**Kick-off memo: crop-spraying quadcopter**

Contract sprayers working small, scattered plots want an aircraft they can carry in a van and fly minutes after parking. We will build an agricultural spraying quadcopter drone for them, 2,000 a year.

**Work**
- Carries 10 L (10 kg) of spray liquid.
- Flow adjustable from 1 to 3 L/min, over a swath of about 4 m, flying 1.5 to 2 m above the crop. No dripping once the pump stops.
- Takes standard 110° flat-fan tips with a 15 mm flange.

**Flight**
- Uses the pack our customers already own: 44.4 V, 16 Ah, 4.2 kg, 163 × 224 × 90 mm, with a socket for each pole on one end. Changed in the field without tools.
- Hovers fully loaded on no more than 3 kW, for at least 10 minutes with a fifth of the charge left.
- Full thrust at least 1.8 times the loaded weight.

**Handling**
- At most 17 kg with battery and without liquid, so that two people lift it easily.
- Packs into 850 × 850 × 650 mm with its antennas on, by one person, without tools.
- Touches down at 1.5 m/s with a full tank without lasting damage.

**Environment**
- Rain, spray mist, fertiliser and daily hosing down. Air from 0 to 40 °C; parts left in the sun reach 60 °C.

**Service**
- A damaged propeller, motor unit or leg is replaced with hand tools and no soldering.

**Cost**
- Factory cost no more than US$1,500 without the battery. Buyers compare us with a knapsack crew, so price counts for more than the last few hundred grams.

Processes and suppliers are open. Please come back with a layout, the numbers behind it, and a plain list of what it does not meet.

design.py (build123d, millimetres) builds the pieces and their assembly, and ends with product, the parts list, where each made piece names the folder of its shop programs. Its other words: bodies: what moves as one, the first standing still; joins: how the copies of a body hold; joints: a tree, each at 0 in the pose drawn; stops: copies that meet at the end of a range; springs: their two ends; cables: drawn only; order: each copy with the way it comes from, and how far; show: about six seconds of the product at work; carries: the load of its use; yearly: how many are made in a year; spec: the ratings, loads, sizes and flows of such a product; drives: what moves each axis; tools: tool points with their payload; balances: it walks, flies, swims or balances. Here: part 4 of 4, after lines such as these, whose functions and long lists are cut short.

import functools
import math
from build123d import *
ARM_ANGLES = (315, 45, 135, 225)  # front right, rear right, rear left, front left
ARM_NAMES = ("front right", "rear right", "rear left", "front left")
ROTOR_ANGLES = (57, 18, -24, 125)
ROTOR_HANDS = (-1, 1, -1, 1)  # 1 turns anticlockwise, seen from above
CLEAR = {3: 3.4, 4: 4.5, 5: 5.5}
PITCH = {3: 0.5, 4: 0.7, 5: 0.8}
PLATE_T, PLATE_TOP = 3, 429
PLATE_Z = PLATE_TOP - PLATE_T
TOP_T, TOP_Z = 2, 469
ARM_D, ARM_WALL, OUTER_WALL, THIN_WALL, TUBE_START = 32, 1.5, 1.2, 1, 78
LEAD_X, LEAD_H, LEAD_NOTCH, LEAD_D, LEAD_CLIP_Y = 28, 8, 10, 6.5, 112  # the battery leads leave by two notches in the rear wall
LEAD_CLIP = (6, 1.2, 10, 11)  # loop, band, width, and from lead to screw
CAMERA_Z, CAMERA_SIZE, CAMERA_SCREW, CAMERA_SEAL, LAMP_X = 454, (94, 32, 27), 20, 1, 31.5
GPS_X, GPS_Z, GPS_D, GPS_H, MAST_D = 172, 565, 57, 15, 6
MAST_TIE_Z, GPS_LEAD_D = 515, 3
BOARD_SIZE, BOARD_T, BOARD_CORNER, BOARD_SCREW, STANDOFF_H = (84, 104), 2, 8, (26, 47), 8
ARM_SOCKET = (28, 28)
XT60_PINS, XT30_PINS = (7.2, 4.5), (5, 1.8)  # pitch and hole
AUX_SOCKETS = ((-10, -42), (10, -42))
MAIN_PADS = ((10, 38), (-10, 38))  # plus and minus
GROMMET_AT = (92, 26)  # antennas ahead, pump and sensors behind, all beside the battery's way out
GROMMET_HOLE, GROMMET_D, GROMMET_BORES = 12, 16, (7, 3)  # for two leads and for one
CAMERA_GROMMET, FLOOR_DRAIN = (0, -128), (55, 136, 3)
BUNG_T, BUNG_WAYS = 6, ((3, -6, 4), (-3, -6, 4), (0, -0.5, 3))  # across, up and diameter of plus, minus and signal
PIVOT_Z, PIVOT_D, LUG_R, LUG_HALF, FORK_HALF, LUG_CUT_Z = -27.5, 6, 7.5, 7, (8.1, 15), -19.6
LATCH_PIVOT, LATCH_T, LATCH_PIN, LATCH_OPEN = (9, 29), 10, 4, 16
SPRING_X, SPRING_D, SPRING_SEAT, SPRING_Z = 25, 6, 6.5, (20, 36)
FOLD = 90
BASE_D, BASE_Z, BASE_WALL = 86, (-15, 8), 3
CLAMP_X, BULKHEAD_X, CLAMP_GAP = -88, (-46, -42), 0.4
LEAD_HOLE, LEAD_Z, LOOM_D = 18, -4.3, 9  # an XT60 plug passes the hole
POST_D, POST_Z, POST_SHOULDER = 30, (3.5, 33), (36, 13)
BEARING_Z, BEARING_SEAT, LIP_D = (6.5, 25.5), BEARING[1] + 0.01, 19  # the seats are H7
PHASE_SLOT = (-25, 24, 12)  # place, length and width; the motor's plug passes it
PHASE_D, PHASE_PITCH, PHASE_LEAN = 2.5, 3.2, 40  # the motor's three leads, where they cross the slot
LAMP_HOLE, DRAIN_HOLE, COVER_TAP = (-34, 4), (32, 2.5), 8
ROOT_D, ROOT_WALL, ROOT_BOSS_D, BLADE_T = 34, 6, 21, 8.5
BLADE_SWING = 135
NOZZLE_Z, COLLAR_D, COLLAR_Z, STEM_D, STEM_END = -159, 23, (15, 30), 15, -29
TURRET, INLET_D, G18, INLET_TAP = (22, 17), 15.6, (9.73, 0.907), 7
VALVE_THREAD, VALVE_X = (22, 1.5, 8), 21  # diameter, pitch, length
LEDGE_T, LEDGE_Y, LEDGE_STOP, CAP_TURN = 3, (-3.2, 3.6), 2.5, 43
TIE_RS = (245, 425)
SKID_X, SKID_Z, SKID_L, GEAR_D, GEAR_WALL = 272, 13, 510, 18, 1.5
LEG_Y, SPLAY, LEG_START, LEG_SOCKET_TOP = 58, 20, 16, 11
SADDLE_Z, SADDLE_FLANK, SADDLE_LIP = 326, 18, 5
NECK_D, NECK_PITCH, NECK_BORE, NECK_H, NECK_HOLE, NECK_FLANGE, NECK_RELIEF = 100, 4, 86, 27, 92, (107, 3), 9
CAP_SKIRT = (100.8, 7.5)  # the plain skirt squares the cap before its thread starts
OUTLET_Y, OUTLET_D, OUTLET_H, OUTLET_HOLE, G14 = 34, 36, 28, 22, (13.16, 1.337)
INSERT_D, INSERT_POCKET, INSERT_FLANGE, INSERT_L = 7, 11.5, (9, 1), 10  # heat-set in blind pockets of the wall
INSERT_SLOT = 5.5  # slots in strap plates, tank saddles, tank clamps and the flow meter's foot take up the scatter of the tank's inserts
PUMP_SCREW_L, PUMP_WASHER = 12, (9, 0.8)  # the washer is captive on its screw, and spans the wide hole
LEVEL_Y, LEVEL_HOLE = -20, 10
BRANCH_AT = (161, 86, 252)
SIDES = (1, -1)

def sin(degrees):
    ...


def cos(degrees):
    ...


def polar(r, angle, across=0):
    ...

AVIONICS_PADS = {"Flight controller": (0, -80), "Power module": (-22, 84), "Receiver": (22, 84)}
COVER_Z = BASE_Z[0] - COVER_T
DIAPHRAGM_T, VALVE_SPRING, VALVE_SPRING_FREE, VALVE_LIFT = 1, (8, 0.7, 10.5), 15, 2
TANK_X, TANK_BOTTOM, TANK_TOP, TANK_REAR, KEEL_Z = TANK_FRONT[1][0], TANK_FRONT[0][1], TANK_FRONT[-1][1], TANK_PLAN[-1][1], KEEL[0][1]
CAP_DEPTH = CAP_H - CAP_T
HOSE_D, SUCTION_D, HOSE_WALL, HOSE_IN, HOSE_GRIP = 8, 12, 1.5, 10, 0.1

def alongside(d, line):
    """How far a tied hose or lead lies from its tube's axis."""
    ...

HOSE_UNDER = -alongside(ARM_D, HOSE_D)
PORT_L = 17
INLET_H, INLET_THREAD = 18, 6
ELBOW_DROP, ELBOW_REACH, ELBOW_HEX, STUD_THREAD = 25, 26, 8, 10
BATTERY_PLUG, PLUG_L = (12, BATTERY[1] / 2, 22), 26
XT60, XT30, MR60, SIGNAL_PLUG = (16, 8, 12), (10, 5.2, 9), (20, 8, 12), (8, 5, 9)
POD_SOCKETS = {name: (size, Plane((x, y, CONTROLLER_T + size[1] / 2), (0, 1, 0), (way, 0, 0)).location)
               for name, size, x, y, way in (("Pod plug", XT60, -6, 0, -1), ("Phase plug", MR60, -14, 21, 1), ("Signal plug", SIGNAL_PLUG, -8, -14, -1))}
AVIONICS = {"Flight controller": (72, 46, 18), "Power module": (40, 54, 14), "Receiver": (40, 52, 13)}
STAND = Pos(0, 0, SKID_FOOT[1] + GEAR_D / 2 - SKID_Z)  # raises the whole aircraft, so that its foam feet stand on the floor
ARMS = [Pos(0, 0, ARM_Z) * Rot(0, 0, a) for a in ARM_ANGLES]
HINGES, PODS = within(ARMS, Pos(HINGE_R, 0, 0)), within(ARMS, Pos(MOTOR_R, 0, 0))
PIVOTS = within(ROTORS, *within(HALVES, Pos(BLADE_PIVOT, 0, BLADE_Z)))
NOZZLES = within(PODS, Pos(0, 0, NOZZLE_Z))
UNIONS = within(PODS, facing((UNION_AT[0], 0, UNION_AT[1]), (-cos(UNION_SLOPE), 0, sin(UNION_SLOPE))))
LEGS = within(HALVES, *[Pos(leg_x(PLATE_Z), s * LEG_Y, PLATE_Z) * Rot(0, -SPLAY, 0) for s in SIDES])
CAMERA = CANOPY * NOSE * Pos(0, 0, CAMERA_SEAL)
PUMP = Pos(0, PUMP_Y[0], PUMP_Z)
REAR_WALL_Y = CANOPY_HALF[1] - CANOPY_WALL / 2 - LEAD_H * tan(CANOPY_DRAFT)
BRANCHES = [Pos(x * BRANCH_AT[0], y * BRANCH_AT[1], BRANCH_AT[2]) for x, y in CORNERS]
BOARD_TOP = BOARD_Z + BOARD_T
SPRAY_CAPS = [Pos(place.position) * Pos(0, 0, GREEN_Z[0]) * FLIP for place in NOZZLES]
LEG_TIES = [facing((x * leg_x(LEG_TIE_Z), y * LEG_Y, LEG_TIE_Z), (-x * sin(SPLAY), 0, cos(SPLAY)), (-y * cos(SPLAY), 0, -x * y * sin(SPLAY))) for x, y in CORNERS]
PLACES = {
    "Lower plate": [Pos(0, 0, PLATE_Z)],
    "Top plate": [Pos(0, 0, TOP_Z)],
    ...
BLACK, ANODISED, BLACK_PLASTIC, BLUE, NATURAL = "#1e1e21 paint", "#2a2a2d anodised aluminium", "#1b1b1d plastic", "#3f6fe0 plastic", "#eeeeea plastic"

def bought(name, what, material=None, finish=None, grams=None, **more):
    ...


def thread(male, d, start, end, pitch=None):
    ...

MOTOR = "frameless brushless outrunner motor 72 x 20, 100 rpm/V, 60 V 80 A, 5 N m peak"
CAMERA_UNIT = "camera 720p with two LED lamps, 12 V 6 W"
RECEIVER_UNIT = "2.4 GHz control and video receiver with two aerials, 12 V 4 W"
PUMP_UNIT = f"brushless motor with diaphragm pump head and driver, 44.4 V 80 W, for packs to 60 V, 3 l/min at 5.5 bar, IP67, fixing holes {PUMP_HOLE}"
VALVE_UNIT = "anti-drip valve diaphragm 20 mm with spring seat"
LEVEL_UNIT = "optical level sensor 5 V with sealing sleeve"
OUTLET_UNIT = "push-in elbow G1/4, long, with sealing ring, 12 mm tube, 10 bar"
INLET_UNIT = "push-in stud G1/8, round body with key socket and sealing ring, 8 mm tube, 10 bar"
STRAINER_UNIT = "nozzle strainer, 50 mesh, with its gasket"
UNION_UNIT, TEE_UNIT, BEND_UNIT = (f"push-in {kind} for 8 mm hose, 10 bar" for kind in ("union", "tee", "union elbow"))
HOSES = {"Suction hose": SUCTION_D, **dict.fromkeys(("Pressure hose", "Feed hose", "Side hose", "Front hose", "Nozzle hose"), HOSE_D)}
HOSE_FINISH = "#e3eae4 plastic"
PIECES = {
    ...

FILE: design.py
    **bought("Wave washer", "wave spring washer for bearing 608, 21.6 x 17.8 x 0.3, 30 N", "spring steel", "bright steel", 0.277, flexible=True),
    **bought("Shaft washer", "shim ring 10 x 13 x 1.5, steel", "steel", "steel", 0.6),
    **bought("Shaft circlip", "shaft circlip DIN 471 10 x 1, groove 9.6 x 1.1", "spring steel", "blackened spring steel", 0.4, flexible=True),
    **bought("Bore circlip", "bore circlip DIN 472 22 x 1, groove 23 x 1.1", "spring steel", "blackened spring steel", 1, flexible=True),
    **bought("Standoff", "hexagon standoff M3 x 8, female-female, 5.5 across flats, brass", "brass", "brass", 1.4, threads=[thread(False, 3, (0, 0, z), (0, 0, STANDOFF_H / 2)) for z in (0, STANDOFF_H)]),
    **bought("Tank insert", "headed heat-set insert M4 for soft plastics, knurled, 10 long, for a 7 mm hole, brass", "brass", "brass", 2.6, threads=[thread(False, 4, (0, 0, INSERT_FLANGE[1]), (0, 0, -INSERT_L))]),
    **bought("Cap vent", "snap-in duckbill breather for a 6 mm hole, bore 3, opens at 5 mbar", "rubber FKM", NATURAL, 0.4),
    **bought("Canopy washer", "rubber sealing washer 3 x 6 x 1", "rubber EPDM", "black rubber", 0.03),
    **bought("Rim tape", "self-adhesive closed-cell EPDM foam tape 5 x 3", "foam", "black rubber", 2),
    **bought("Lead grommet", "slide-in cable grommet, bore 6.5, for a 20 mm notch", "rubber EPDM", "black rubber", 2.3),
    **bought("Lead clip", "nylon P-clip 6 mm, 10 wide, M4, black", "PA6", BLACK_PLASTIC, 0.7, flexible=True),
    **{name: {"bought": f"slit push-in cable bush, bore {d}, for a 12 mm hole in a 3 mm panel", "material": "rubber EPDM", "finish": "black rubber", "grams": 0.9} for name, d in zip(("Grommet", "Small grommet"), GROMMET_BORES)},
    **bought("Tube bung", "slit three-hole sealing insert for a 29 mm bore, 2 x 4 and 1 x 3", "rubber EPDM", "black rubber", 4.8),
    **{f"{where} tie": {"bought": f"black UV-proof zip tie, {width} wide, nylon", "material": "PA6", "finish": BLACK_PLASTIC, "grams": grams, "flexible": True}
       for where, width, grams in (("Inner", 3.6, 0.8), ("Outer", 3.6, 0.8), ("Leg", 3.6, 0.6), ("Mast", 2.5, 0.2))},
    **bought("Skid plug", "soft ribbed end plug for 18 x 1.5 tube", "TPE", BLACK_PLASTIC, 1.2),
    **bought("Stator", MOTOR, "electrical steel", "steel", 205), **bought("Windings", MOTOR, "copper", "copper", 105), **bought("Magnet ring", MOTOR, "steel with neodymium magnets", "nickel", 110),
    **bought("Speed controller", "potted field-oriented speed controller 60 V 80 A, 100 V surge, IP67, with supply, motor and signal sockets", "FR4 in potting resin", "#1d4a33 plastic", 63),
    **bought("Pod plug", "XT60 plug, 60 A", "PA6", "#e6b422 plastic", 3.5), **bought("Phase plug", "MR60 three-pole plug, 60 A", "PA6", "#e6b422 plastic", 4), **bought("Signal plug", "sealed four-pole signal plug", "PA6", BLACK_PLASTIC, 0.6),
    **bought("Lead bush", "slit push-in cable bush, bore 9, for an 18 mm hole", "rubber EPDM", "black rubber", 1.9), **bought("Arm lamp", "LED navigation lamp module 5 V 1 W", "PC", "clear", 6),
    **bought("Phase seal", "non-sag polyurethane potting compound, black, to 120 C", "polyurethane resin", BLACK_PLASTIC, 0.9),
    **bought("Diaphragm", VALVE_UNIT, "rubber FKM", "black rubber", 0.5), **bought("Diaphragm pad", VALVE_UNIT, "rubber FKM", "black rubber", 0.3), **bought("Valve plunger", VALVE_UNIT, "acetal (POM)", "white plastic", 0.3),
    **bought("Strainer", STRAINER_UNIT, "PP with stainless mesh", "blue plastic", 0.6), **bought("Tip gasket", STRAINER_UNIT, "rubber EPDM", "black rubber", 0.4),
    **bought("Inlet fitting", INLET_UNIT, "nickel-plated brass", "nickel", 11, threads=[thread(True, G18[0], (0, 0, 0), (0, 0, -INLET_THREAD), G18[1])]),
    **bought("Inlet seal", INLET_UNIT, "rubber NBR", "black rubber", 0.1), **bought("Inlet collar", INLET_UNIT, "pom", BLUE, 0.5),
    **bought("Spray tip", "flat-fan spray tip 110-015, ISO 10625 green, 0.6 l/min at 3 bar", "acetal (POM)", "#17b783 plastic", 1.2),
    **{name: {"bought": f"polyurethane hose {d} x {d - 2 * HOSE_WALL:g}, 10 bar, cut to length", "material": "TPU", "finish": HOSE_FINISH, "tube": d} for name, d in HOSES.items()},
    **bought("Hose union", UNION_UNIT, "pbt", BLACK_PLASTIC, 6), **bought("Union collar", UNION_UNIT, "pom", BLUE, 0.5),
    **bought("Hose tee", TEE_UNIT, "pbt", BLACK_PLASTIC, 9), **bought("Tee collar", TEE_UNIT, "pom", BLUE, 0.5),
    **bought("Hose elbow", BEND_UNIT, "pbt", BLACK_PLASTIC, 7), **bought("Elbow collar", BEND_UNIT, "pom", BLUE, 0.5),
    **bought("Outlet stud", OUTLET_UNIT, "brass", "brass", 13, threads=[thread(True, G14[0], (0, 0, 0), (0, 0, -STUD_THREAD), G14[1])]), **bought("Outlet seal", OUTLET_UNIT, "rubber NBR", "black rubber", 0.2),
    **bought("Outlet elbow", OUTLET_UNIT, "pbt", BLACK_PLASTIC, 13), **bought("Outlet collar", OUTLET_UNIT, "pom", BLUE, 0.8),
    **bought("Pump", PUMP_UNIT, "PA6-GF30 and aluminium", BLACK_PLASTIC, 360), **bought("Pump rotor", PUMP_UNIT, "steel", "steel", 90),
    **bought("Pump screw", f"socket cap screw M4 x {PUMP_SCREW_L} with captive washer, ISO 10644, stainless", "stainless steel", "stainless steel", 2.4, threads=[thread(True, 4, (0, 0, -2 * PITCH[4]), (0, 0, PUMP_WASHER[1] - PUMP_SCREW_L))]),
    **bought("Flow meter", f"turbine flow meter 0.3 to 6 l/min, 10 bar, 5 V, fixing slots {CLEAR[4]} x {INSERT_SLOT}", "acetal (POM)", "white plastic", 35),
    **bought("Level sensor", LEVEL_UNIT, "PPSU", BLACK_PLASTIC, 7), **bought("Sensor sleeve", LEVEL_UNIT, "rubber EPDM", "black rubber", 1),
    **bought("Battery", "hard-cased lithium battery pack 12S 44.4 V 16 Ah 20C, with a socket for each pole, protection and thermistor", "cells in an ABS case", "#ece8dc plastic", 4200),
    **bought("Plus plug", "single-pole anti-spark bullet plug 8 mm, 200 A", "PA6", "#c0201c plastic", 13), **bought("Minus plug", "single-pole bullet plug 8 mm, 200 A", "PA6", BLACK_PLASTIC, 11),
    **bought("Battery strap", "hook-and-loop webbing strap 25 mm", "fabric", "black fabric", 12),
    **bought("Blade strap", "back-to-back hook-and-loop strap 25 x 450", "fabric", "black fabric", 7, flexible=True),
    **bought("Arm socket", "XT60 board socket, 60 A", "PA6", "#e6b422 plastic", 3.5), **bought("Arm plug", "XT60 plug, 60 A", "PA6", "#e6b422 plastic", 3.5),
    **bought("Supply socket", "XT30 board socket, 15 A", "PA6", "#e6b422 plastic", 1), **bought("Supply plug", "XT30 plug, 15 A", "PA6", "#e6b422 plastic", 1),
    **bought("Flight controller", "agricultural flight controller, twin IMU, 5 V 3 W, IP67", "aluminium", BLACK, 87),
    **bought("Power module", "power module 60 V to 5 V 3 A and 12 V 2 A, 100 V surge, with fuse", "aluminium", BLACK, 41),
    **bought("Receiver", RECEIVER_UNIT, "aluminium", "dark grey paint", 45), **bought("Aerial", RECEIVER_UNIT, "ABS on brass", BLACK_PLASTIC, 3.5),
    **bought("Camera plug", "sealed five-pole round plug, 5 mm", "PA6", BLACK_PLASTIC, 0.5),
    **bought("Camera", CAMERA_UNIT, "ABS", "#26272c plastic", 52, threads=[thread(False, 3, (s * CAMERA_SCREW, 0, 0), (s * CAMERA_SCREW, 0, 8)) for s in SIDES]),
    **bought("Camera gasket", CAMERA_UNIT, "rubber EPDM", "black rubber", 1.8), **bought("Camera lamp", CAMERA_UNIT, "PC", "#fbf8e4 plastic", 1), **bought("Camera lens", CAMERA_UNIT, "glass", "#0c0c14 plastic", 0.5),
    **bought("Antenna", "satellite receiver with compass, 5 V 0.5 W", "ASA", "#f6f5f8 plastic", 36),
}


def each(*names):
    return [f"{name}-{k + 1}" for name in names for k in range(len(PLACES[name]))]


def share(k, parts, *names):
    """The copies that belong to the k-th of so many like assemblies."""
    return [copy for name in names for copy in each(name)[k * len(PLACES[name]) // parts:(k + 1) * len(PLACES[name]) // parts]]


def blade_copy(k):
    """The blade on pivot k."""
    return f"Blade {'CCW' if ROTOR_HANDS[k // 2] > 0 else 'CW'}-{k // 4 * 2 + k % 2 + 1}"


def spot(place, *at):
    return [round(v, 3) for v in (STAND * place * Pos(*at)).position]


def heading(place, *way):
    return [round(v, 6) for v in ((place * Pos(*way)).position - place.position).normalized()]


def pairs(how, first, second):
    """Joins each copy of the first piece to the copy of the second that it sits on."""
    a, b = each(first), each(second)
    return [[copy, b[k * len(b) // len(a)], how] for k, copy in enumerate(a)]


OUTER_ARM = ("Outer hinge", "Outer sleeve screw", "Outer sleeve dowel", "Pod dowel", *POD_SOCKETS,
             "Fold bush", "Latch pin", "Latch spring", "Outer tube", "Outer tie", "Blade strap", "Pod base", "Lead bush", "Pod cap", "Pod clamp screw", "Pod cover", "Cover screw", "Speed controller", "Arm lamp",
             "Stator", "Windings", "Phase seal", "Bearing outer ring", "Wave washer", "Bore circlip", "Drop socket", "Drop socket screw", "Drop tube", "Nozzle body", "Nozzle screw", "Nozzle screw nut", "Diaphragm", "Valve spring",
             "Valve nut", "Inlet fitting", "Inlet seal", "Inlet collar", "Strainer", "Tip gasket", "Spray tip", "Nozzle cap", "Hose union", "Union collar", "Nozzle hose")
ROTOR = ("Bell", "Magnet ring", "Motor shaft", "Bearing inner ring", "Bearing spacer", "Shaft washer", "Shaft circlip", "Hub", "Hub screw", "Hub bridge", "Pivot sleeve", "Blade spring",
         "Lower blade washer", "Upper blade washer", "Blade pin", "Blade nut")
BODIES = {"frame": ["Lower plate-1"], "pump rotor": ["Pump rotor-1"], "filler cap": ["Tank cap-1", "Cap gasket-1", "Cap vent-1"]}
JOINTS = [{"name": "pump", "type": "hinge", "on": "frame", "moves": "pump rotor", "at": spot(PUMP, 0, 45, 0), "axis": [0, 1, 0]},
          {"name": "cap", "type": "screw", "on": "frame", "moves": "filler cap", "at": spot(PLACES["Tank cap"][0], 0, 0, 0), "axis": [0, 0, 1], "pitch": NECK_PITCH, "range": [0, 360 * (CAP_DEPTH - CAP_SKIRT[1]) / NECK_PITCH], "comes_out": True}]
DRIVES = [{"joint": "pump", "by": ["Pump-1", "Pump rotor-1"], "rated": 0.2, "peak": 0.4, "speed": 18000}]
# Before an arm is folded its hub is turned square to it, and both blades are laid in along the tube
HUBS_SQUARE = {f"rotor {k + 1}": (a - turn + 180) % 180 - 90 for k, (a, turn) in enumerate(zip(ARM_ANGLES, ROTOR_ANGLES))}
BLADES_IN = {f"blade pivot {b + 1}": math.copysign(90, sin(ROTOR_ANGLES[b // 2] + HUBS_SQUARE[f"rotor {b // 2 + 1}"] + 180 * b - ARM_ANGLES[b // 2])) for b in range(8)}
STOPS, SPRINGS = [], []
for k, arm in enumerate(ARM_NAMES):
    n, hinge = k + 1, HINGES[k]
    stowed = {name: (HUBS_SQUARE | BLADES_IN)[name] for name in (f"rotor {n}", f"blade pivot {2 * n - 1}", f"blade pivot {2 * n}")}
    BODIES |= {f"{arm} arm": share(k, 4, *OUTER_ARM), f"{arm} latch": [f"Latch-{n}"], f"{arm} rotor": share(k, 4, *ROTOR), f"{arm} valve": [f"Valve plunger-{n}", f"Diaphragm pad-{n}"]}
    JOINTS += [{"name": f"fold {n}", "type": "hinge", "on": "frame", "moves": f"{arm} arm", "at": spot(hinge, 0, 0, PIVOT_Z), "axis": heading(hinge, 0, 1, 0), "range": [0, FOLD],
                "after": stowed | {f"latch {n}": LATCH_OPEN}, "holds_by": [f"Latch-{n}", f"Inner hinge-{n}"]},
               {"name": f"latch {n}", "type": "hinge", "on": f"{arm} arm", "moves": f"{arm} latch", "at": spot(hinge, LATCH_PIVOT[0], 0, LATCH_PIVOT[1]), "axis": heading(hinge, 0, 1, 0), "range": [0, LATCH_OPEN]},
               {"name": f"rotor {n}", "type": "hinge", "on": f"{arm} arm", "moves": f"{arm} rotor", "at": spot(PODS[k], 0, 0, BEARING_Z[1]), "axis": [0, 0, 1]},
               {"name": f"valve {n}", "type": "slide", "on": f"{arm} arm", "moves": f"{arm} valve", "at": spot(NOZZLES[k], VALVE_X, 0, 0), "axis": heading(NOZZLES[k], 1, 0, 0), "range": [0, VALVE_LIFT], "holds_by": "load"}]
    STOPS += [{"joint": f"fold {n}", "at": at, "between": [f"Outer hinge-{n}", f"Inner hinge-{n}"]} for at in (0, FOLD)]
    STOPS += [{"joint": f"latch {n}", "at": at, "between": [f"Latch-{n}", f"Outer hinge-{n}"]} for at in (0, LATCH_OPEN)]
    SPRINGS += [{"copy": f"Latch spring-{n}", "from": [f"{arm} arm", spot(hinge, SPRING_X, 0, SPRING_Z[0])], "to": [f"{arm} latch", spot(hinge, SPRING_X, 0, SPRING_Z[1])]},
                {"copy": f"Valve spring-{n}", "from": [f"{arm} valve", spot(PLACES["Valve spring"][k], 0, 0, 0)], "to": [f"{arm} arm", spot(PLACES["Valve spring"][k], 0, 0, VALVE_SPRING[2])]}]
    STOPS += [{"joint": f"valve {n}", "at": at, "between": [f"{piece}-{n}" for piece in pair]} for at, pair in ((0, ("Diaphragm pad", "Nozzle body")), (VALVE_LIFT, ("Valve plunger", "Valve nut")))]
    DRIVES += [{"joint": f"rotor {n}", "by": [f"Stator-{n}", f"Magnet ring-{n}"], "rated": 2.2, "peak": 5, "speed": 24900}]  # 4,150 rpm under load at 44.4 V
    for b in (2 * k, 2 * k + 1):  # the disc spring presses the washers on the blade, which turns at about 0.6 N m
        BODIES[f"blade {b + 1}"] = [blade_copy(b), f"Blade bush-{b + 1}"]
        JOINTS += [{"name": f"blade pivot {b + 1}", "type": "hinge", "on": f"{arm} rotor", "moves": f"blade {b + 1}", "at": spot(PIVOTS[b], 0, 0, BLADE_T / 2), "axis": [0, 0, 1],
                    "range": [-BLADE_SWING, BLADE_SWING], "holds_by": [f"Upper blade washer-{b + 1}", blade_copy(b)]}]

JOINS = [
    *pairs("clamp", "Root cap", "Inner tube"), *pairs("clamp", "Inner hinge", "Inner tube"), *pairs("clamp", "Outer hinge", "Outer tube"), *pairs("clamp", "Pod cap", "Outer tube"),
    *pairs("clamp", "Leg socket", "Leg"), *pairs("clamp", "Skid tee cap", "Leg"), *pairs("clamp", "Skid tee cap", "Skid"), *pairs("clamp", "Brace tee cap", "Brace"),
    ["Brace tee cap-1", "Leg-2", "clamp"], ["Brace tee cap-2", "Leg-3", "clamp"], *pairs("clamp", "Tank clamp", "Leg"), *pairs("clamp", "Nozzle body", "Drop tube"),
    *pairs("glue", "Skid foot", "Skid"), *pairs("press", "Skid plug", "Skid"), *pairs("press", "Arm seal", "Inner tube"), *pairs("tie", "Inner tie", "Inner tube"), *pairs("tie", "Outer tie", "Outer tube"), *pairs("tie", "Blade strap", "Outer tube"),
    *pairs("press", "Lead bush", "Pod base"), *pairs("press", "Fold bush", "Outer hinge"), *pairs("press", "Latch pin", "Outer hinge"), *pairs("press", "Motor shaft", "Bell"),
    *pairs("press", "Bearing inner ring", "Motor shaft"), *[[blade_copy(b), f"Blade bush-{b + 1}", "overmould"] for b in range(8)],
    *pairs("press", "Root dowel", "Root saddle"), *pairs("press", "Inner sleeve dowel", "Inner hinge"), *pairs("press", "Outer sleeve dowel", "Outer hinge"), *pairs("press", "Pod dowel", "Pod base"),
    *pairs("press", "Fold seal", "Inner hinge"), *pairs("press", "Tip gasket", "Nozzle body"), *pairs("press", "Tube bung", "Inner tube"), *pairs("tie", "Mast tie", "Antenna mast"), *[[f"Leg tie-{k + 1}", f"Leg-{leg}", "tie"] for k, leg in enumerate((2, 1, 4, 3))],
    *pairs("tie", "Strap plate", "Battery strap"),  # each end is looped round its plate and held by hook and loop
    *pairs("glue", "Stator", "Pod base"), *pairs("glue", "Magnet ring", "Bell"), *pairs("glue", "Speed controller", "Pod cover"), *pairs("glue", "Arm lamp", "Pod cover"), *pairs("glue", "Drop tube", "Drop socket"),
    *pairs("glue", "Phase seal", "Pod base"), *pairs("glue", "Antenna mast", "Antenna foot"), *pairs("glue", "Antenna seat", "Antenna mast"),
    *pairs("glue", "Antenna", "Antenna seat"), *pairs("glue", "Rim tape", "Lower plate"), *[[f"{name}-1", "Top plate-1", "glue"] for name in AVIONICS],
    *pairs("press", "Clinch nut", "Canopy bracket"), *pairs("snap", "Grommet", "Lower plate"), *pairs("snap", "Small grommet", "Lower plate"),
    *pairs("press", "Tank insert", "Tank"), *pairs("snap", "Sensor sleeve", "Tank"), *pairs("press", "Level sensor", "Sensor sleeve"),
    *pairs("snap", "Cap vent", "Tank cap"), *pairs("press", "Cap gasket", "Tank cap"),
    *pairs("weld", "Filler neck", "Tank"), *pairs("weld", "Outlet boss", "Tank"),  # spin welds

    # The parts of a push-in fitting come snapped together, and its claws grip the hose
    *pairs("press", "Inlet collar", "Inlet fitting"), *pairs("press", "Outlet collar", "Outlet elbow"), *pairs("press", "Tee collar", "Hose tee"), *pairs("press", "Union collar", "Hose union"), *pairs("press", "Elbow collar", "Hose elbow"),
    *pairs("press", "Outlet elbow", "Outlet stud"), *pairs("press", "Nozzle hose", "Inlet fitting"), *pairs("press", "Nozzle hose", "Hose union"),
    *[[line, end, "press"] for line, *ends in (("Suction hose-1", "Outlet elbow-1", "Pump-1"), ("Pressure hose-1", "Pump-1", "Flow meter-1"), ("Feed hose-1", "Flow meter-1", "Hose tee-2"), ("Side hose-1", "Hose tee-2", "Hose tee-1"),
                                              ("Front hose-1", "Hose tee-1", "Hose tee-3"), ("Side hose-2", "Hose tee-3", "Hose elbow-1")) for end in ends],
    *pairs("solder", "Arm socket", "Distribution board"), *pairs("solder", "Supply socket", "Distribution board"),
    *pairs("press", "Arm plug", "Arm socket"), *pairs("press", "Supply plug", "Supply socket"), *pairs("press", "Plus plug", "Battery"), *pairs("press", "Minus plug", "Battery"),  # held by their sprung contacts
    *[join for name in POD_SOCKETS for join in pairs("press", name, "Speed controller")], *pairs("press", "Camera plug", "Camera"),
]


def put(copies, way=(0, 0, 1), travel=40):
    """Steps that bring these copies in along a way of their own frame; those that come the same way share a step."""
    steps = {}
    for copy in copies:
        name, _, n = copy.rpartition("-")
        steps.setdefault(tuple(heading(PLACES[name][int(n) - 1], *way)), []).append(copy)
    return [{"put": names, "from": list(start), "travel": travel} for start, names in steps.items()]


def together(copies, way, travel):
    return [{"put": copies, "from": list(way), "travel": travel}]


def group(name, first, steps, way, travel):
    return [{"group": name, "steps": [{"put": first}, *steps]}, {"put": [f"@{name}"], "from": list(way), "travel": travel}]


def tied(copies):
    return [{"put": [copy], "in_place": "tied"} for copy in copies]


ABOVE, BELOW = (0, 0, 1), (0, 0, -1)


def arm_steps(k):
    def of(*names):
        return share(k, 4, *names)

    n, outward = k + 1, heading(ARMS[k], 1, 0, 0)
    lower, upper = zip(of("Bearing outer ring"), of("Bearing inner ring"))
    # Each bearing is pressed on by its inner ring, while the outer ring slides in its seat
    rotor = [*put(of("Magnet ring"), BELOW), *put(of("Motor shaft"), ABOVE, 50), *together(list(upper), BELOW, 40)]
    pod = [*put(of("Pod dowel")), *put(of("Lead bush"), ABOVE, 55), *together(of("Stator", "Windings"), ABOVE, 40), {"put": of("Phase seal"), "in_place": "poured"},
           *put(of("Wave washer"), ABOVE, 20), *group(f"rotor {n}", of("Bell"), rotor, ABOVE, 50),
           *put(of("Bearing spacer"), BELOW, 50), *together(list(lower), BELOW, 40), *put(of("Bore circlip"), BELOW), *put(of("Shaft washer"), BELOW), *put(of("Shaft circlip"), BELOW)]
    controller = [*put(of("Speed controller")), *put(of("Arm lamp"), BELOW), *put(of(*POD_SOCKETS), ABOVE, 8)]
    nozzle = [*together(of("Inlet fitting", "Inlet seal", "Inlet collar"), ABOVE, 30), *together(of("Diaphragm", "Diaphragm pad", "Valve plunger"), outward, 40), *put(of("Valve spring")), *put(of("Valve nut")),
              *together(of("Strainer", "Tip gasket"), BELOW, 40), {"group": f"tip {n}", "steps": [{"put": of("Nozzle cap")}, *put(of("Spray tip"), BELOW, 20)]},
              {"put": [f"@tip {n}"], "turn": {"at": spot(SPRAY_CAPS[k], 0, 0, 0), "axis": [0, 0, -1], "angle": CAP_TURN}, "from": list(BELOW), "travel": 20}]
    outer = [*put(of("Fold bush"), ABOVE, 10), *put(of("Outer tube"), ABOVE, 60), *put(of("Outer sleeve dowel"), ABOVE, 15), *put(of("Outer sleeve screw"))]
    steps = [*put(of("Arm seal"), BELOW, 80), *put(of("Tube bung"), BELOW, 15), *put(of("Inner hinge"), (1, 0, 0), 60), *put(of("Inner sleeve dowel"), ABOVE, 15), *put(of("Inner sleeve screw")), *put(of("Fold seal"), ABOVE, 10),
             *group(f"outer tube {n}", of("Outer hinge"), outer, outward, 30),
             *put(of("Fold pin"), ABOVE, 45), *put(of("Fold washer")[:1]), *put(of("Fold washer")[1:]), *put(of("Fold nut")), *put(of("Latch spring")), *put(of("Latch"), (0, 1, 0)), *put(of("Latch pin")),
             *group(f"pod {n}", of("Pod base"), pod, BELOW, 90), *put(of("Pod cap")), *put(of("Pod clamp screw")), *group(f"controller {n}", of("Pod cover"), controller, BELOW, 30), *put(of("Cover screw")),
             *put(of("Drop socket"), BELOW), *put(of("Drop socket screw"), ABOVE, 20), *put(of("Drop tube"), BELOW, 60),
             *group(f"nozzle {n}", of("Nozzle body"), nozzle, BELOW, 35), *put(of("Nozzle screw")), *put(of("Nozzle screw nut"))]
    return group(f"arm {n}", of("Inner tube"), steps, ABOVE, 60)


def propeller_steps(k):
    def of(*names):
        return share(k, 4, *names)

    blades = [step for b in (2 * k, 2 * k + 1) for step in group(f"blade {b + 1}", [f"Blade bush-{b + 1}"], put([blade_copy(b)]), ABOVE, 40)]  # the bush goes in at moulding
    steps = [*put(of("Blade nut")), *put(of("Pivot sleeve")), *put(of("Lower blade washer")), *blades, *put(of("Upper blade washer")), *put(of("Blade spring")), *put(of("Hub bridge")), *put(of("Blade pin"))]
    return [*group(f"propeller {k + 1}", of("Hub"), steps, ABOVE, 40), *put(of("Hub screw"))]


TANK_STEPS = [*put(each("Tank insert"), ABOVE, 20), *put(each("Filler neck")), *put(each("Outlet boss")), *put(each("Sensor sleeve")), *put(each("Level sensor")), *put(each("Tank post")),
              *together(each("Outlet stud", "Outlet seal", "Outlet elbow", "Outlet collar"), BELOW, 20), *together(each("Pump", "Pump rotor"), BELOW, 60), *put(each("Pump screw")), *put(each("Flow meter")), *put(each("Meter screw"))]
ORDER = [
    {"put": ["Lower plate-1"]}, *put(each("Grommet", "Small grommet")), *put(each("Leg socket"), BELOW), *put(each("Leg socket screw")), *put(each("Root saddle")), *put(each("Saddle screw")), *put(each("Root dowel")),
    *put(each("Standoff")), *put(each("Standoff screw")),
    *group("board", each("Distribution board"), put(each("Arm socket", "Supply socket")), ABOVE, 60), *put(each("Board screw")),
    *put(each("Lead clip")), *put(each("Lead clip screw")), *put(each("Lead clip nut")),
    *[step for k in range(2) for step in group(f"bracket {k + 1}", share(k, 2, "Canopy bracket"), put(share(k, 2, "Clinch nut"), ABOVE, 8), ABOVE, 30)],
    *put(each("Bracket screw", "Antenna plate screw")), *put(each("Antenna plate"), BELOW, 15), *put(each("Bracket nut", "Antenna plate nut"), ABOVE, 15), *put(each("Rim tape")), *together(each("Lead grommet"), ABOVE, 30),
    *put(each("Leg")), *put(each("Leg clamp screw")),
    *group("tank", each("Tank"), TANK_STEPS, BELOW, 450), *put(each("Post screw")),
    *put(each("Tank saddle"), (-cos(SPLAY), 0, sin(SPLAY)), 320), *put(each("Tank clamp")), *put(each("Tank clamp screw"), ABOVE, 50),
    *put(["Brace tee base-1", "Brace tee cap-2"], ABOVE, 20), *together(each("Brace"), (0, -1, 0), 30), *put(["Brace tee cap-1", "Brace tee base-2"], ABOVE, 20),
    *put(each("Skid tee base"), ABOVE, 20), *[{"put": [f"Skid-{k + 1}"], "from": heading(LEGS[2 * k], 1, 0, 0), "travel": 30} for k in range(2)], *put(each("Skid tee cap"), ABOVE, 20),
    *put(each("Tee ear screw", "Tee crown screw")), *put(each("Skid plug")), *put(each("Skid foot"), ABOVE, 160),
    *[step for k in range(4) for step in arm_steps(k)], *put(each("Arm plug", "Supply plug")), *put(each("Root cap"), BELOW), *put(each("Top plate")), *put(each("Top plate screw")),
    *put(each("Flight controller", "Power module")), *together(each("Receiver", "Aerial"), ABOVE, 40),
    *put(each("Antenna foot")), *put(each("Foot screw")), *put(each("Foot nut"), ABOVE, 12), *put(each("Antenna mast")), *put(each("Antenna seat"), BELOW), *put(each("Antenna")),
    *group("canopy", each("Canopy"), [*together(each("Camera", "Camera gasket", "Camera lamp", "Camera lens"), heading(CAMERA, 0, 0, 1), 20), *put(each("Camera screw"), ABOVE, 15)], ABOVE, 100),
    *[{"put": [f"{name}-{k + 1}"], "path": [[18 * v for v in heading(PLACES[name][k], 0, 0, 1)], [0, -80, 160]]} for name in ("Canopy washer", "Canopy screw") for k in range(2)], *put(each("Camera plug"), ABOVE, 10),
    *[step for k in range(3) for step in together(share(k, 3, "Hose tee", "Tee collar"), heading(PLACES["Hose tee"][k], 0, math.copysign(1, PLACES["Hose tee"][k].position.Y), 0), 150)],
    *together(each("Hose elbow", "Elbow collar"), (0, 1, 0), 150), *[step for k in range(4) for step in together(share(k, 4, "Hose union", "Union collar"), heading(ARMS[k], 0, 1, 0), 40)],
    *[{"put": [copy], "in_place": "threaded"} for copy in each(*HOSES)],  # bent by hand and pushed into their fittings
    *tied(each("Inner tie", "Outer tie", "Leg tie", "Mast tie", "Blade strap")), *[step for k in range(4) for step in propeller_steps(k)],
    *group("filler cap", each("Tank cap"), [*put(each("Cap gasket"), BELOW), *put(each("Cap vent"))], ABOVE, 30),
    {"put": each("Battery"), "path": [[0, 0, SADDLE_LIP + 1], [0, 300, 0]]}, *put(each("Strap plate")), *put(each("Strap screw")), *tied(each("Battery strap")), *put(each("Minus plug")), *put(each("Plus plug")),
]

WORLD = Location()
RED, BLACK_LEAD = "#c0201c rubber", "black rubber"
CONTROLLER_Y, MODULES_Y = (AVIONICS_PADS[name][1] + s * AVIONICS[name][1] / 2 for name, s in (("Flight controller", 1), ("Receiver", -1)))  # their rows of sockets


def run(body, place, *points):
    """Points of a cable on one body: x, y, z in the given frame, then the cable's direction there."""
    return [[body, spot(place, *p[:3]), heading(place, *p[3:])] for p in points]


def cable(d, finish, *runs):
    return {"d": d, "finish": finish, "through": [point for part in runs for point in part]}


def fixed(d, finish, *points):
    return cable(d, finish, run("frame", WORLD, *points))


def arm_cables(k):
    arm, place, pod, hinge = f"{ARM_NAMES[k]} arm", ARMS[k], PODS[k], HINGES[k]
    sx, sy = (math.copysign(1, v) for v in polar(1, ARM_ANGLES[k]))
    plug = math.hypot(*ARM_SOCKET) + XT60[1] / 2

    def across_fold(y, z):
        return [*run("frame", hinge, (-45, y, z, 1, 0, 0)), *run(arm, hinge, (45, y, z, 1, 0, 0))]

    def through_arm(bung_way, y, up):
        """Three loose turns in the inner tube give 58 mm of slack; the fold takes 42."""
        r, pitch, start, z = 8.5, 64, TUBE_START + 26, LEAD_Z + up
        lean = 2 * math.pi * r / pitch
        bung = [(TUBE_START + x, *bung_way[:2], 1, 0, 0) for x in (-1, BUNG_T + 1)]
        turns = [(start + pitch * a / 360, y + r * sin(a), up - r * cos(a), 1, lean * cos(a) * (0 < a < 1080), lean * sin(a)) for a in range(0, 1081, 90)]
        return [*run("frame", place, *bung, *turns), *across_fold(y, z), *run(arm, pod, (BULKHEAD_X[0] - 1, y, z, 1, 0, 0), (BULKHEAD_X[0] + 7, y, z, 1, 0, 0))]

    def at_plug(name, across, way=-1):
        return run(arm, PLACES[name][k], (across, 0, POD_SOCKETS[name][0][2] / 2, 0, 0, way))

    power = [cable(4, colour, run("frame", place, (plug, s * XT60_PINS[0] / 2, 5, 1, 0, 0)), through_arm(way, s * 2.05, -1.3), at_plug("Pod plug", s * XT60_PINS[0] / 2))
             for s, colour, way in zip(SIDES, (RED, BLACK_LEAD), BUNG_WAYS)]
    signal = cable(3, BLACK_LEAD, run("frame", WORLD, (sx * (14 - 6 * sy), CONTROLLER_Y, 480, 0, 1, 0), (sx * (17 - 7 * sy), -26 + 10 * sy, 470 - 2 * (sy > 0), 0.3 * sx, 0.8 * (sy > 0), -1)),
                   run("frame", place, (56, 0, 8, 1, 0, -0.4)), through_arm(BUNG_WAYS[2], 0, 1.7), run(arm, pod, (-31, -7, -3, 0.5, -1, -0.4)), at_plug("Signal plug", 0))
    # A stiff braided sleeve is tied on the three leads: it guards them in the open fold, and pushes them back into the tube as it shuts
    sleeve = cable(LOOM_D, BLACK_LEAD, across_fold(0, LEAD_Z))

    def phase(j):
        """Most of a turn round the bearing's boss: 90 mm of slack for lowering the cover."""
        r = PHASE_PITCH * j - PHASE_SLOT[0]
        turn = [(*polar(r, a), z, *polar(1, a - 90), rise) for a, z, rise in ((40, 0, 0.4), (0, 1.5, 0), (-45, 1.5, 0), (-90, 1.5, 0), (-135, 0.5, 0))]
        in_seal = run(arm, PLACES["Phase seal"][k], (-PHASE_PITCH * j, 0, 0, 0, sin(PHASE_LEAN), cos(PHASE_LEAN)))
        return cable(PHASE_D, BLACK_LEAD, at_plug("Phase plug", 5.5 * j, 1), run(arm, pod, *turn, (-r, -5, 2, 0, 1, 0.5)), in_seal, run(arm, pod, (-r, 3, POST_SHOULDER[1] - 2.5, 0, 0.4, 1)))

    phases = [phase(j) for j in (-1, 0, 1)]
    lamp = cable(1.5, BLACK_LEAD, run(arm, pod, (LAMP_HOLE[0], 0, COVER_Z, 0, 0, 1), (LAMP_HOLE[0], 0, BASE_Z[0] - 1, 0, 0, 1), (-28, 0, -11.5, 1, 0, 0)))
    x, y, z = BRANCH_AT
    end = PORT_L + 3
    riser = cable(HOSE_D, HOSE_FINISH, run("frame", WORLD, (sx * x, sy * y, z + end, 0, 0, 1)), run("frame", LEG_TIES[k], (0, -alongside(GEAR_D, HOSE_D), 0, 0, 0, 1)),
                 run("frame", WORLD, (sx * 137, sy * 98, 398, 0, sy, 0.8)), run("frame", place, (205, 0, -28, 1, 0, 0.35), (TIE_RS[0], 0, HOSE_UNDER, 1, 0, 0)), run("frame", hinge, (-10, 31, -34, 1, 0, 0)),
                 run(arm, place, (TIE_RS[1], 0, HOSE_UNDER, 1, 0, 0)), run(arm, pod, (-100, 0, -24.5, 1, 0, -0.05)), run(arm, UNIONS[k], (0, 0, end, 0, 0, -1)))
    return [*power, signal, sleeve, *phases, lamp, riser]


def body_cables():
    (gx, gy), (px, py, pz), fy, my = GROMMET_AT, BATTERY_PLUG, CONTROLLER_Y, MODULES_Y
    pump_plug, module_plug = ((x, y, BOARD_TOP + 1.5 * XT30[2]) for x, y in AUX_SOCKETS)
    clip_z, exit_z = PLATE_TOP + LEAD_CLIP[0] / 2 + LEAD_CLIP[1], PLATE_TOP + LEAD_H
    # Unplugged, the battery leads are lifted clear of the pack's way out
    main = [fixed(LEAD_D, colour, (s * px, py + PLUG_L, SADDLE_Z + pz, 0, 1, 0), (s * 22, 196, 392, s * 0.15, 0, 1), (s * LEAD_X, REAR_WALL_Y + 6, exit_z, 0, -1, 0), (s * LEAD_X, REAR_WALL_Y - 5, exit_z, 0, -1, 0),
                  (s * LEAD_X, LEAD_CLIP_Y + 6, clip_z, 0, -1, 0), (s * LEAD_X, LEAD_CLIP_Y - 6, clip_z, 0, -1, 0), (s * 14, 58, 461, -s * 0.3, -1, 0), (*pad_at, BOARD_TOP, 0, 0, -1))
            for s, colour, pad_at in zip(SIDES, (RED, BLACK_LEAD), MAIN_PADS)]
    antennas = [fixed(GPS_LEAD_D, BLACK_LEAD, (s * GPS_X, -GPS_D / 2 - 4, GPS_Z + 6, 0, -1, 0), (s * GPS_X, -45, GPS_Z - 5, 0, 0, -1), (s * GPS_X, -22, GPS_Z - 17, 0, 1, -0.3), (s * GPS_X, -alongside(MAST_D, GPS_LEAD_D), MAST_TIE_Z + 2, 0, 0, -1),
                      (s * GPS_X, -6.5, 480, 0, -0.1, -1), (s * 166, -33, 428, -s * 0.2, -0.2, -1), (s * 135, -gy, 404, -s, 0.1, 0), (s * 108, -gy, 406, -s, 0, 0.1), (s * gx, -gy, PLATE_Z - 3, 0, 0, 1),
                      (s * gx, -gy, PLATE_TOP + 4, 0, 0, 1), (s * 90, -14, TOP_Z, -s * 0.2, 0, 1), (s * 66, -18, 484, -s, -0.2, 0), (s * 42, -28, 482, -s, -0.6, 0), (s * 29, fy, 482, 0, -1, 0)) for s in SIDES]

    def down_the_side(s, d):
        """From under the top plate through a rear grommet, and back along the tank's shoulder beside the battery."""
        return [(s * 42, 2 + d, 460, s, 0.4, 0), (s * 74, 20 + d, 458, s, 0.4, -0.3), (s * gx, gy + d, PLATE_TOP + 4, 0, 0, -1), (s * gx, gy + d, PLATE_Z - 3, 0, 0, -1), (s * 104, 32 + d, 384, s * 0.5, 0.2, -1),
                (s * (120 + d), 70, 337, 0, 1, -0.2), (s * (108 + d), 132, 338, -s * 0.3, 1, -0.1), (s * (92 + d), 171, 303, -s * 0.5, 0.2, -1)]

    pump = fixed(4.5, BLACK_LEAD, (*pump_plug, 0, 0, 1), (-20, -18, 466, -0.7, 1, -0.1), *down_the_side(-1, 1.3), (-56, 190, 232, 0.2, 0, -1), (-50, 150, 197, 0.2, -1, -0.1), (-21, 100, 190, 1, -0.3, 0))
    throttle = fixed(2, BLACK_LEAD, (-3, fy, 476, 0, 1, 0), (-14, -22, 473, -0.7, 1, -0.3), *down_the_side(-1, -2.3), (-50, 196, 232, 0.2, 0, -1), (-45, 150, 192, 0.2, -1, -0.1), (-22.5, 106, 186, 1, -0.3, 0))
    meter = fixed(2.5, BLACK_LEAD, (4, fy, 476, 0, 1, 0), (16, -22, 473, 0.7, 1, -0.3), *down_the_side(1, -1.5), (50, 178, 281, -1, 0.1, -0.3), (14, 176, 271.5, -1, 0, -0.4))
    level = fixed(2.5, BLACK_LEAD, (1, fy, 476, 0, 1, 0), (13, -20, 473, 0.7, 1, -0.3), *down_the_side(1, 1.5), (76, 167.5, 252, -0.2, 0, -1), (71, 160, 212, -0.1, -0.7, -1), (68, 120, 200, 0, -1, -0.2), (62, 60, 176, -0.2, -1, -0.2),
                  (20, LEVEL_Y, 168, -1, 0, 0), (0, LEVEL_Y, KEEL_Z - 5, 0, 0, 1))
    # The camera's lead runs outside, so it is unplugged before the canopy is lifted
    camera = fixed(3, RED, (*(PLACES["Camera plug"][0] * Pos(0, 0, 5)).position, 0, 0, -1), (0, -146, 414, 0, 1, 0), (*CAMERA_GROMMET, PLATE_Z - 3, 0, 0, 1), (*CAMERA_GROMMET, PLATE_TOP + 4, 0, 0, 1),
                   (0, -100, 456, 0, 1, 0), (2, -30, 458, 0.1, 1, 0), (18, 24, 474, 0.2, 1, 0.3), (22, my + 4, 477, 0, 1, 0))
    rear = my + AVIONICS["Receiver"][1] - 3
    links = [fixed(3.5, RED, (*module_plug, 0, 0, 1), (2, -16, 465, -0.6, 1, 0.1), (-18, 24, 474, -0.3, 1, 0.3), (-24, my + 3, 477, 0, 1, 0)),
             fixed(3, BLACK_LEAD, (-32, my + 3, 478, 0, -1, 0), (-14, fy - 4, 483, 0, -1, 0)), fixed(3, BLACK_LEAD, (32, my + 4, 477, 0, -1, 0), (14, fy - 4, 483, 0, -1, 0)),
             fixed(2.5, RED, (-22, rear, 477, 0, 1, 0), (0, rear + 20, 477, 1, 0, 0), (22, rear - 1, 477, 0, -1, 0))]
    return [*main, *antennas, pump, throttle, meter, level, camera, *links]


# Supply rails
#   44.4 V (50.4 V full), 67 A in hover, 190 A peak: battery with its own protection, two 200 A plugs, 8 AWG pair, distribution board. Pulling a plug cuts every drive.
#   All that hangs on it is rated 60 V, with 100 V transistors and capacitors; the board's suppressor clamps under 83 V.
#   5 V 3 A and 12 V 2 A: power module, fed from the board through a 3 A fuse and an XT30 pair.
# Loads
#   Rotor motors, 17 A in hover and 46 A peak each: 60 A fuse, XT60 socket, 12 AWG pair through the arm, XT60 plug, 80 A speed controller, MR60 plug, three phase leads. No brake and no encoder.
#   Speed controllers and arm lamps: throttle and 5 V by the signal lead from the flight controller, which also carries the radio's emergency stop.
#   Pump, 1.8 A: 3 A fuse, XT30 socket, two-core lead to its own driver; throttle lead from the flight controller.
#   Antennas, flow meter, level sensor, 5 V: one multicore lead each to the flight controller.
#   Receiver, 12 V: lead from the power module, data lead to the flight controller, two aerials on its side. Camera and lamps, 12 V: multicore lead from the receiver, with a plug under the camera.
CABLES = [*[one for k in range(4) for one in arm_cables(k)], *body_cables()]


def all_arms(joint, angle):
    return {f"{joint} {k + 1}": angle for k in range(4)}


PARKED = {name: angle + hand * 360 * 6 for (name, angle), hand in zip(HUBS_SQUARE.items(), ROTOR_HANDS)}
SHOW = [{"move": all_arms("valve", VALVE_LIFT), "seconds": 0.1}, {"move": PARKED | {"pump": 2160}, "seconds": 3, "steady": True}, {"move": BLADES_IN | all_arms("valve", 0), "seconds": 0.7}, {"move": all_arms("latch", LATCH_OPEN), "seconds": 0.3}, {"move": all_arms("fold", FOLD), "seconds": 1},
        {"move": all_arms("fold", 0), "seconds": 1}, {"move": all_arms("latch", 0), "seconds": 0.2}, {"move": dict.fromkeys(BLADES_IN, 0), "seconds": 0.6}]

# From the sump through pump and meter to a riser, from an arm's union to its nozzle's port, and from there through the anti-drip valve to the tip
# The four tips give 1 l/min at 0.55 bar and 3 at 4.7; hoses, meter and valves take about 0.5 of the pump's 5.5
NOZZLE_PORT = spot(NOZZLES[0], 0, 0, COLLAR_Z[0] - 3)
FLOWS = [{"of": "water", "bar": 5.5, "in": spot(WORLD, 0, OUTLET_Y, KEEL_Z - 5), "out": spot(BRANCHES[2], 0, 0, PORT_L - 2), "bore": 4},
         {"of": "water", "bar": 5.5, "in": spot(UNIONS[0], 0, 0, PORT_L - 2), "out": NOZZLE_PORT, "bore": 4},
         {"of": "water", "bar": 5.5, "in": NOZZLE_PORT, "out": spot(NOZZLES[0], 0, 0, STEM_END - 8), "open": {"valve 1": VALVE_LIFT}, "shut": {"valve 1": 0}, "bore": 0.8}]

product = {
    "name": "10 L folding crop-spraying quadcopter",
    "yearly": 2000,
    "pieces": PIECES,
    "bodies": BODIES,
    "joins": JOINS,
    "joints": JOINTS,
    "stops": STOPS,
    "springs": SPRINGS,
    "drives": DRIVES,
    "tools": [{"on": "Tank-1", "at": spot(WORLD, 0, 0, 270), "payload_kg": 10}],
    "balances": True,
    "cables": CABLES,
    "order": ORDER,
    "show": SHOW,
    "carries": [{"on": ["Tank-1"], "newtons": 100}],
    "spec": {"grams": 15500, "volts": 44.4, "watts": 3000, "flows": FLOWS},
}
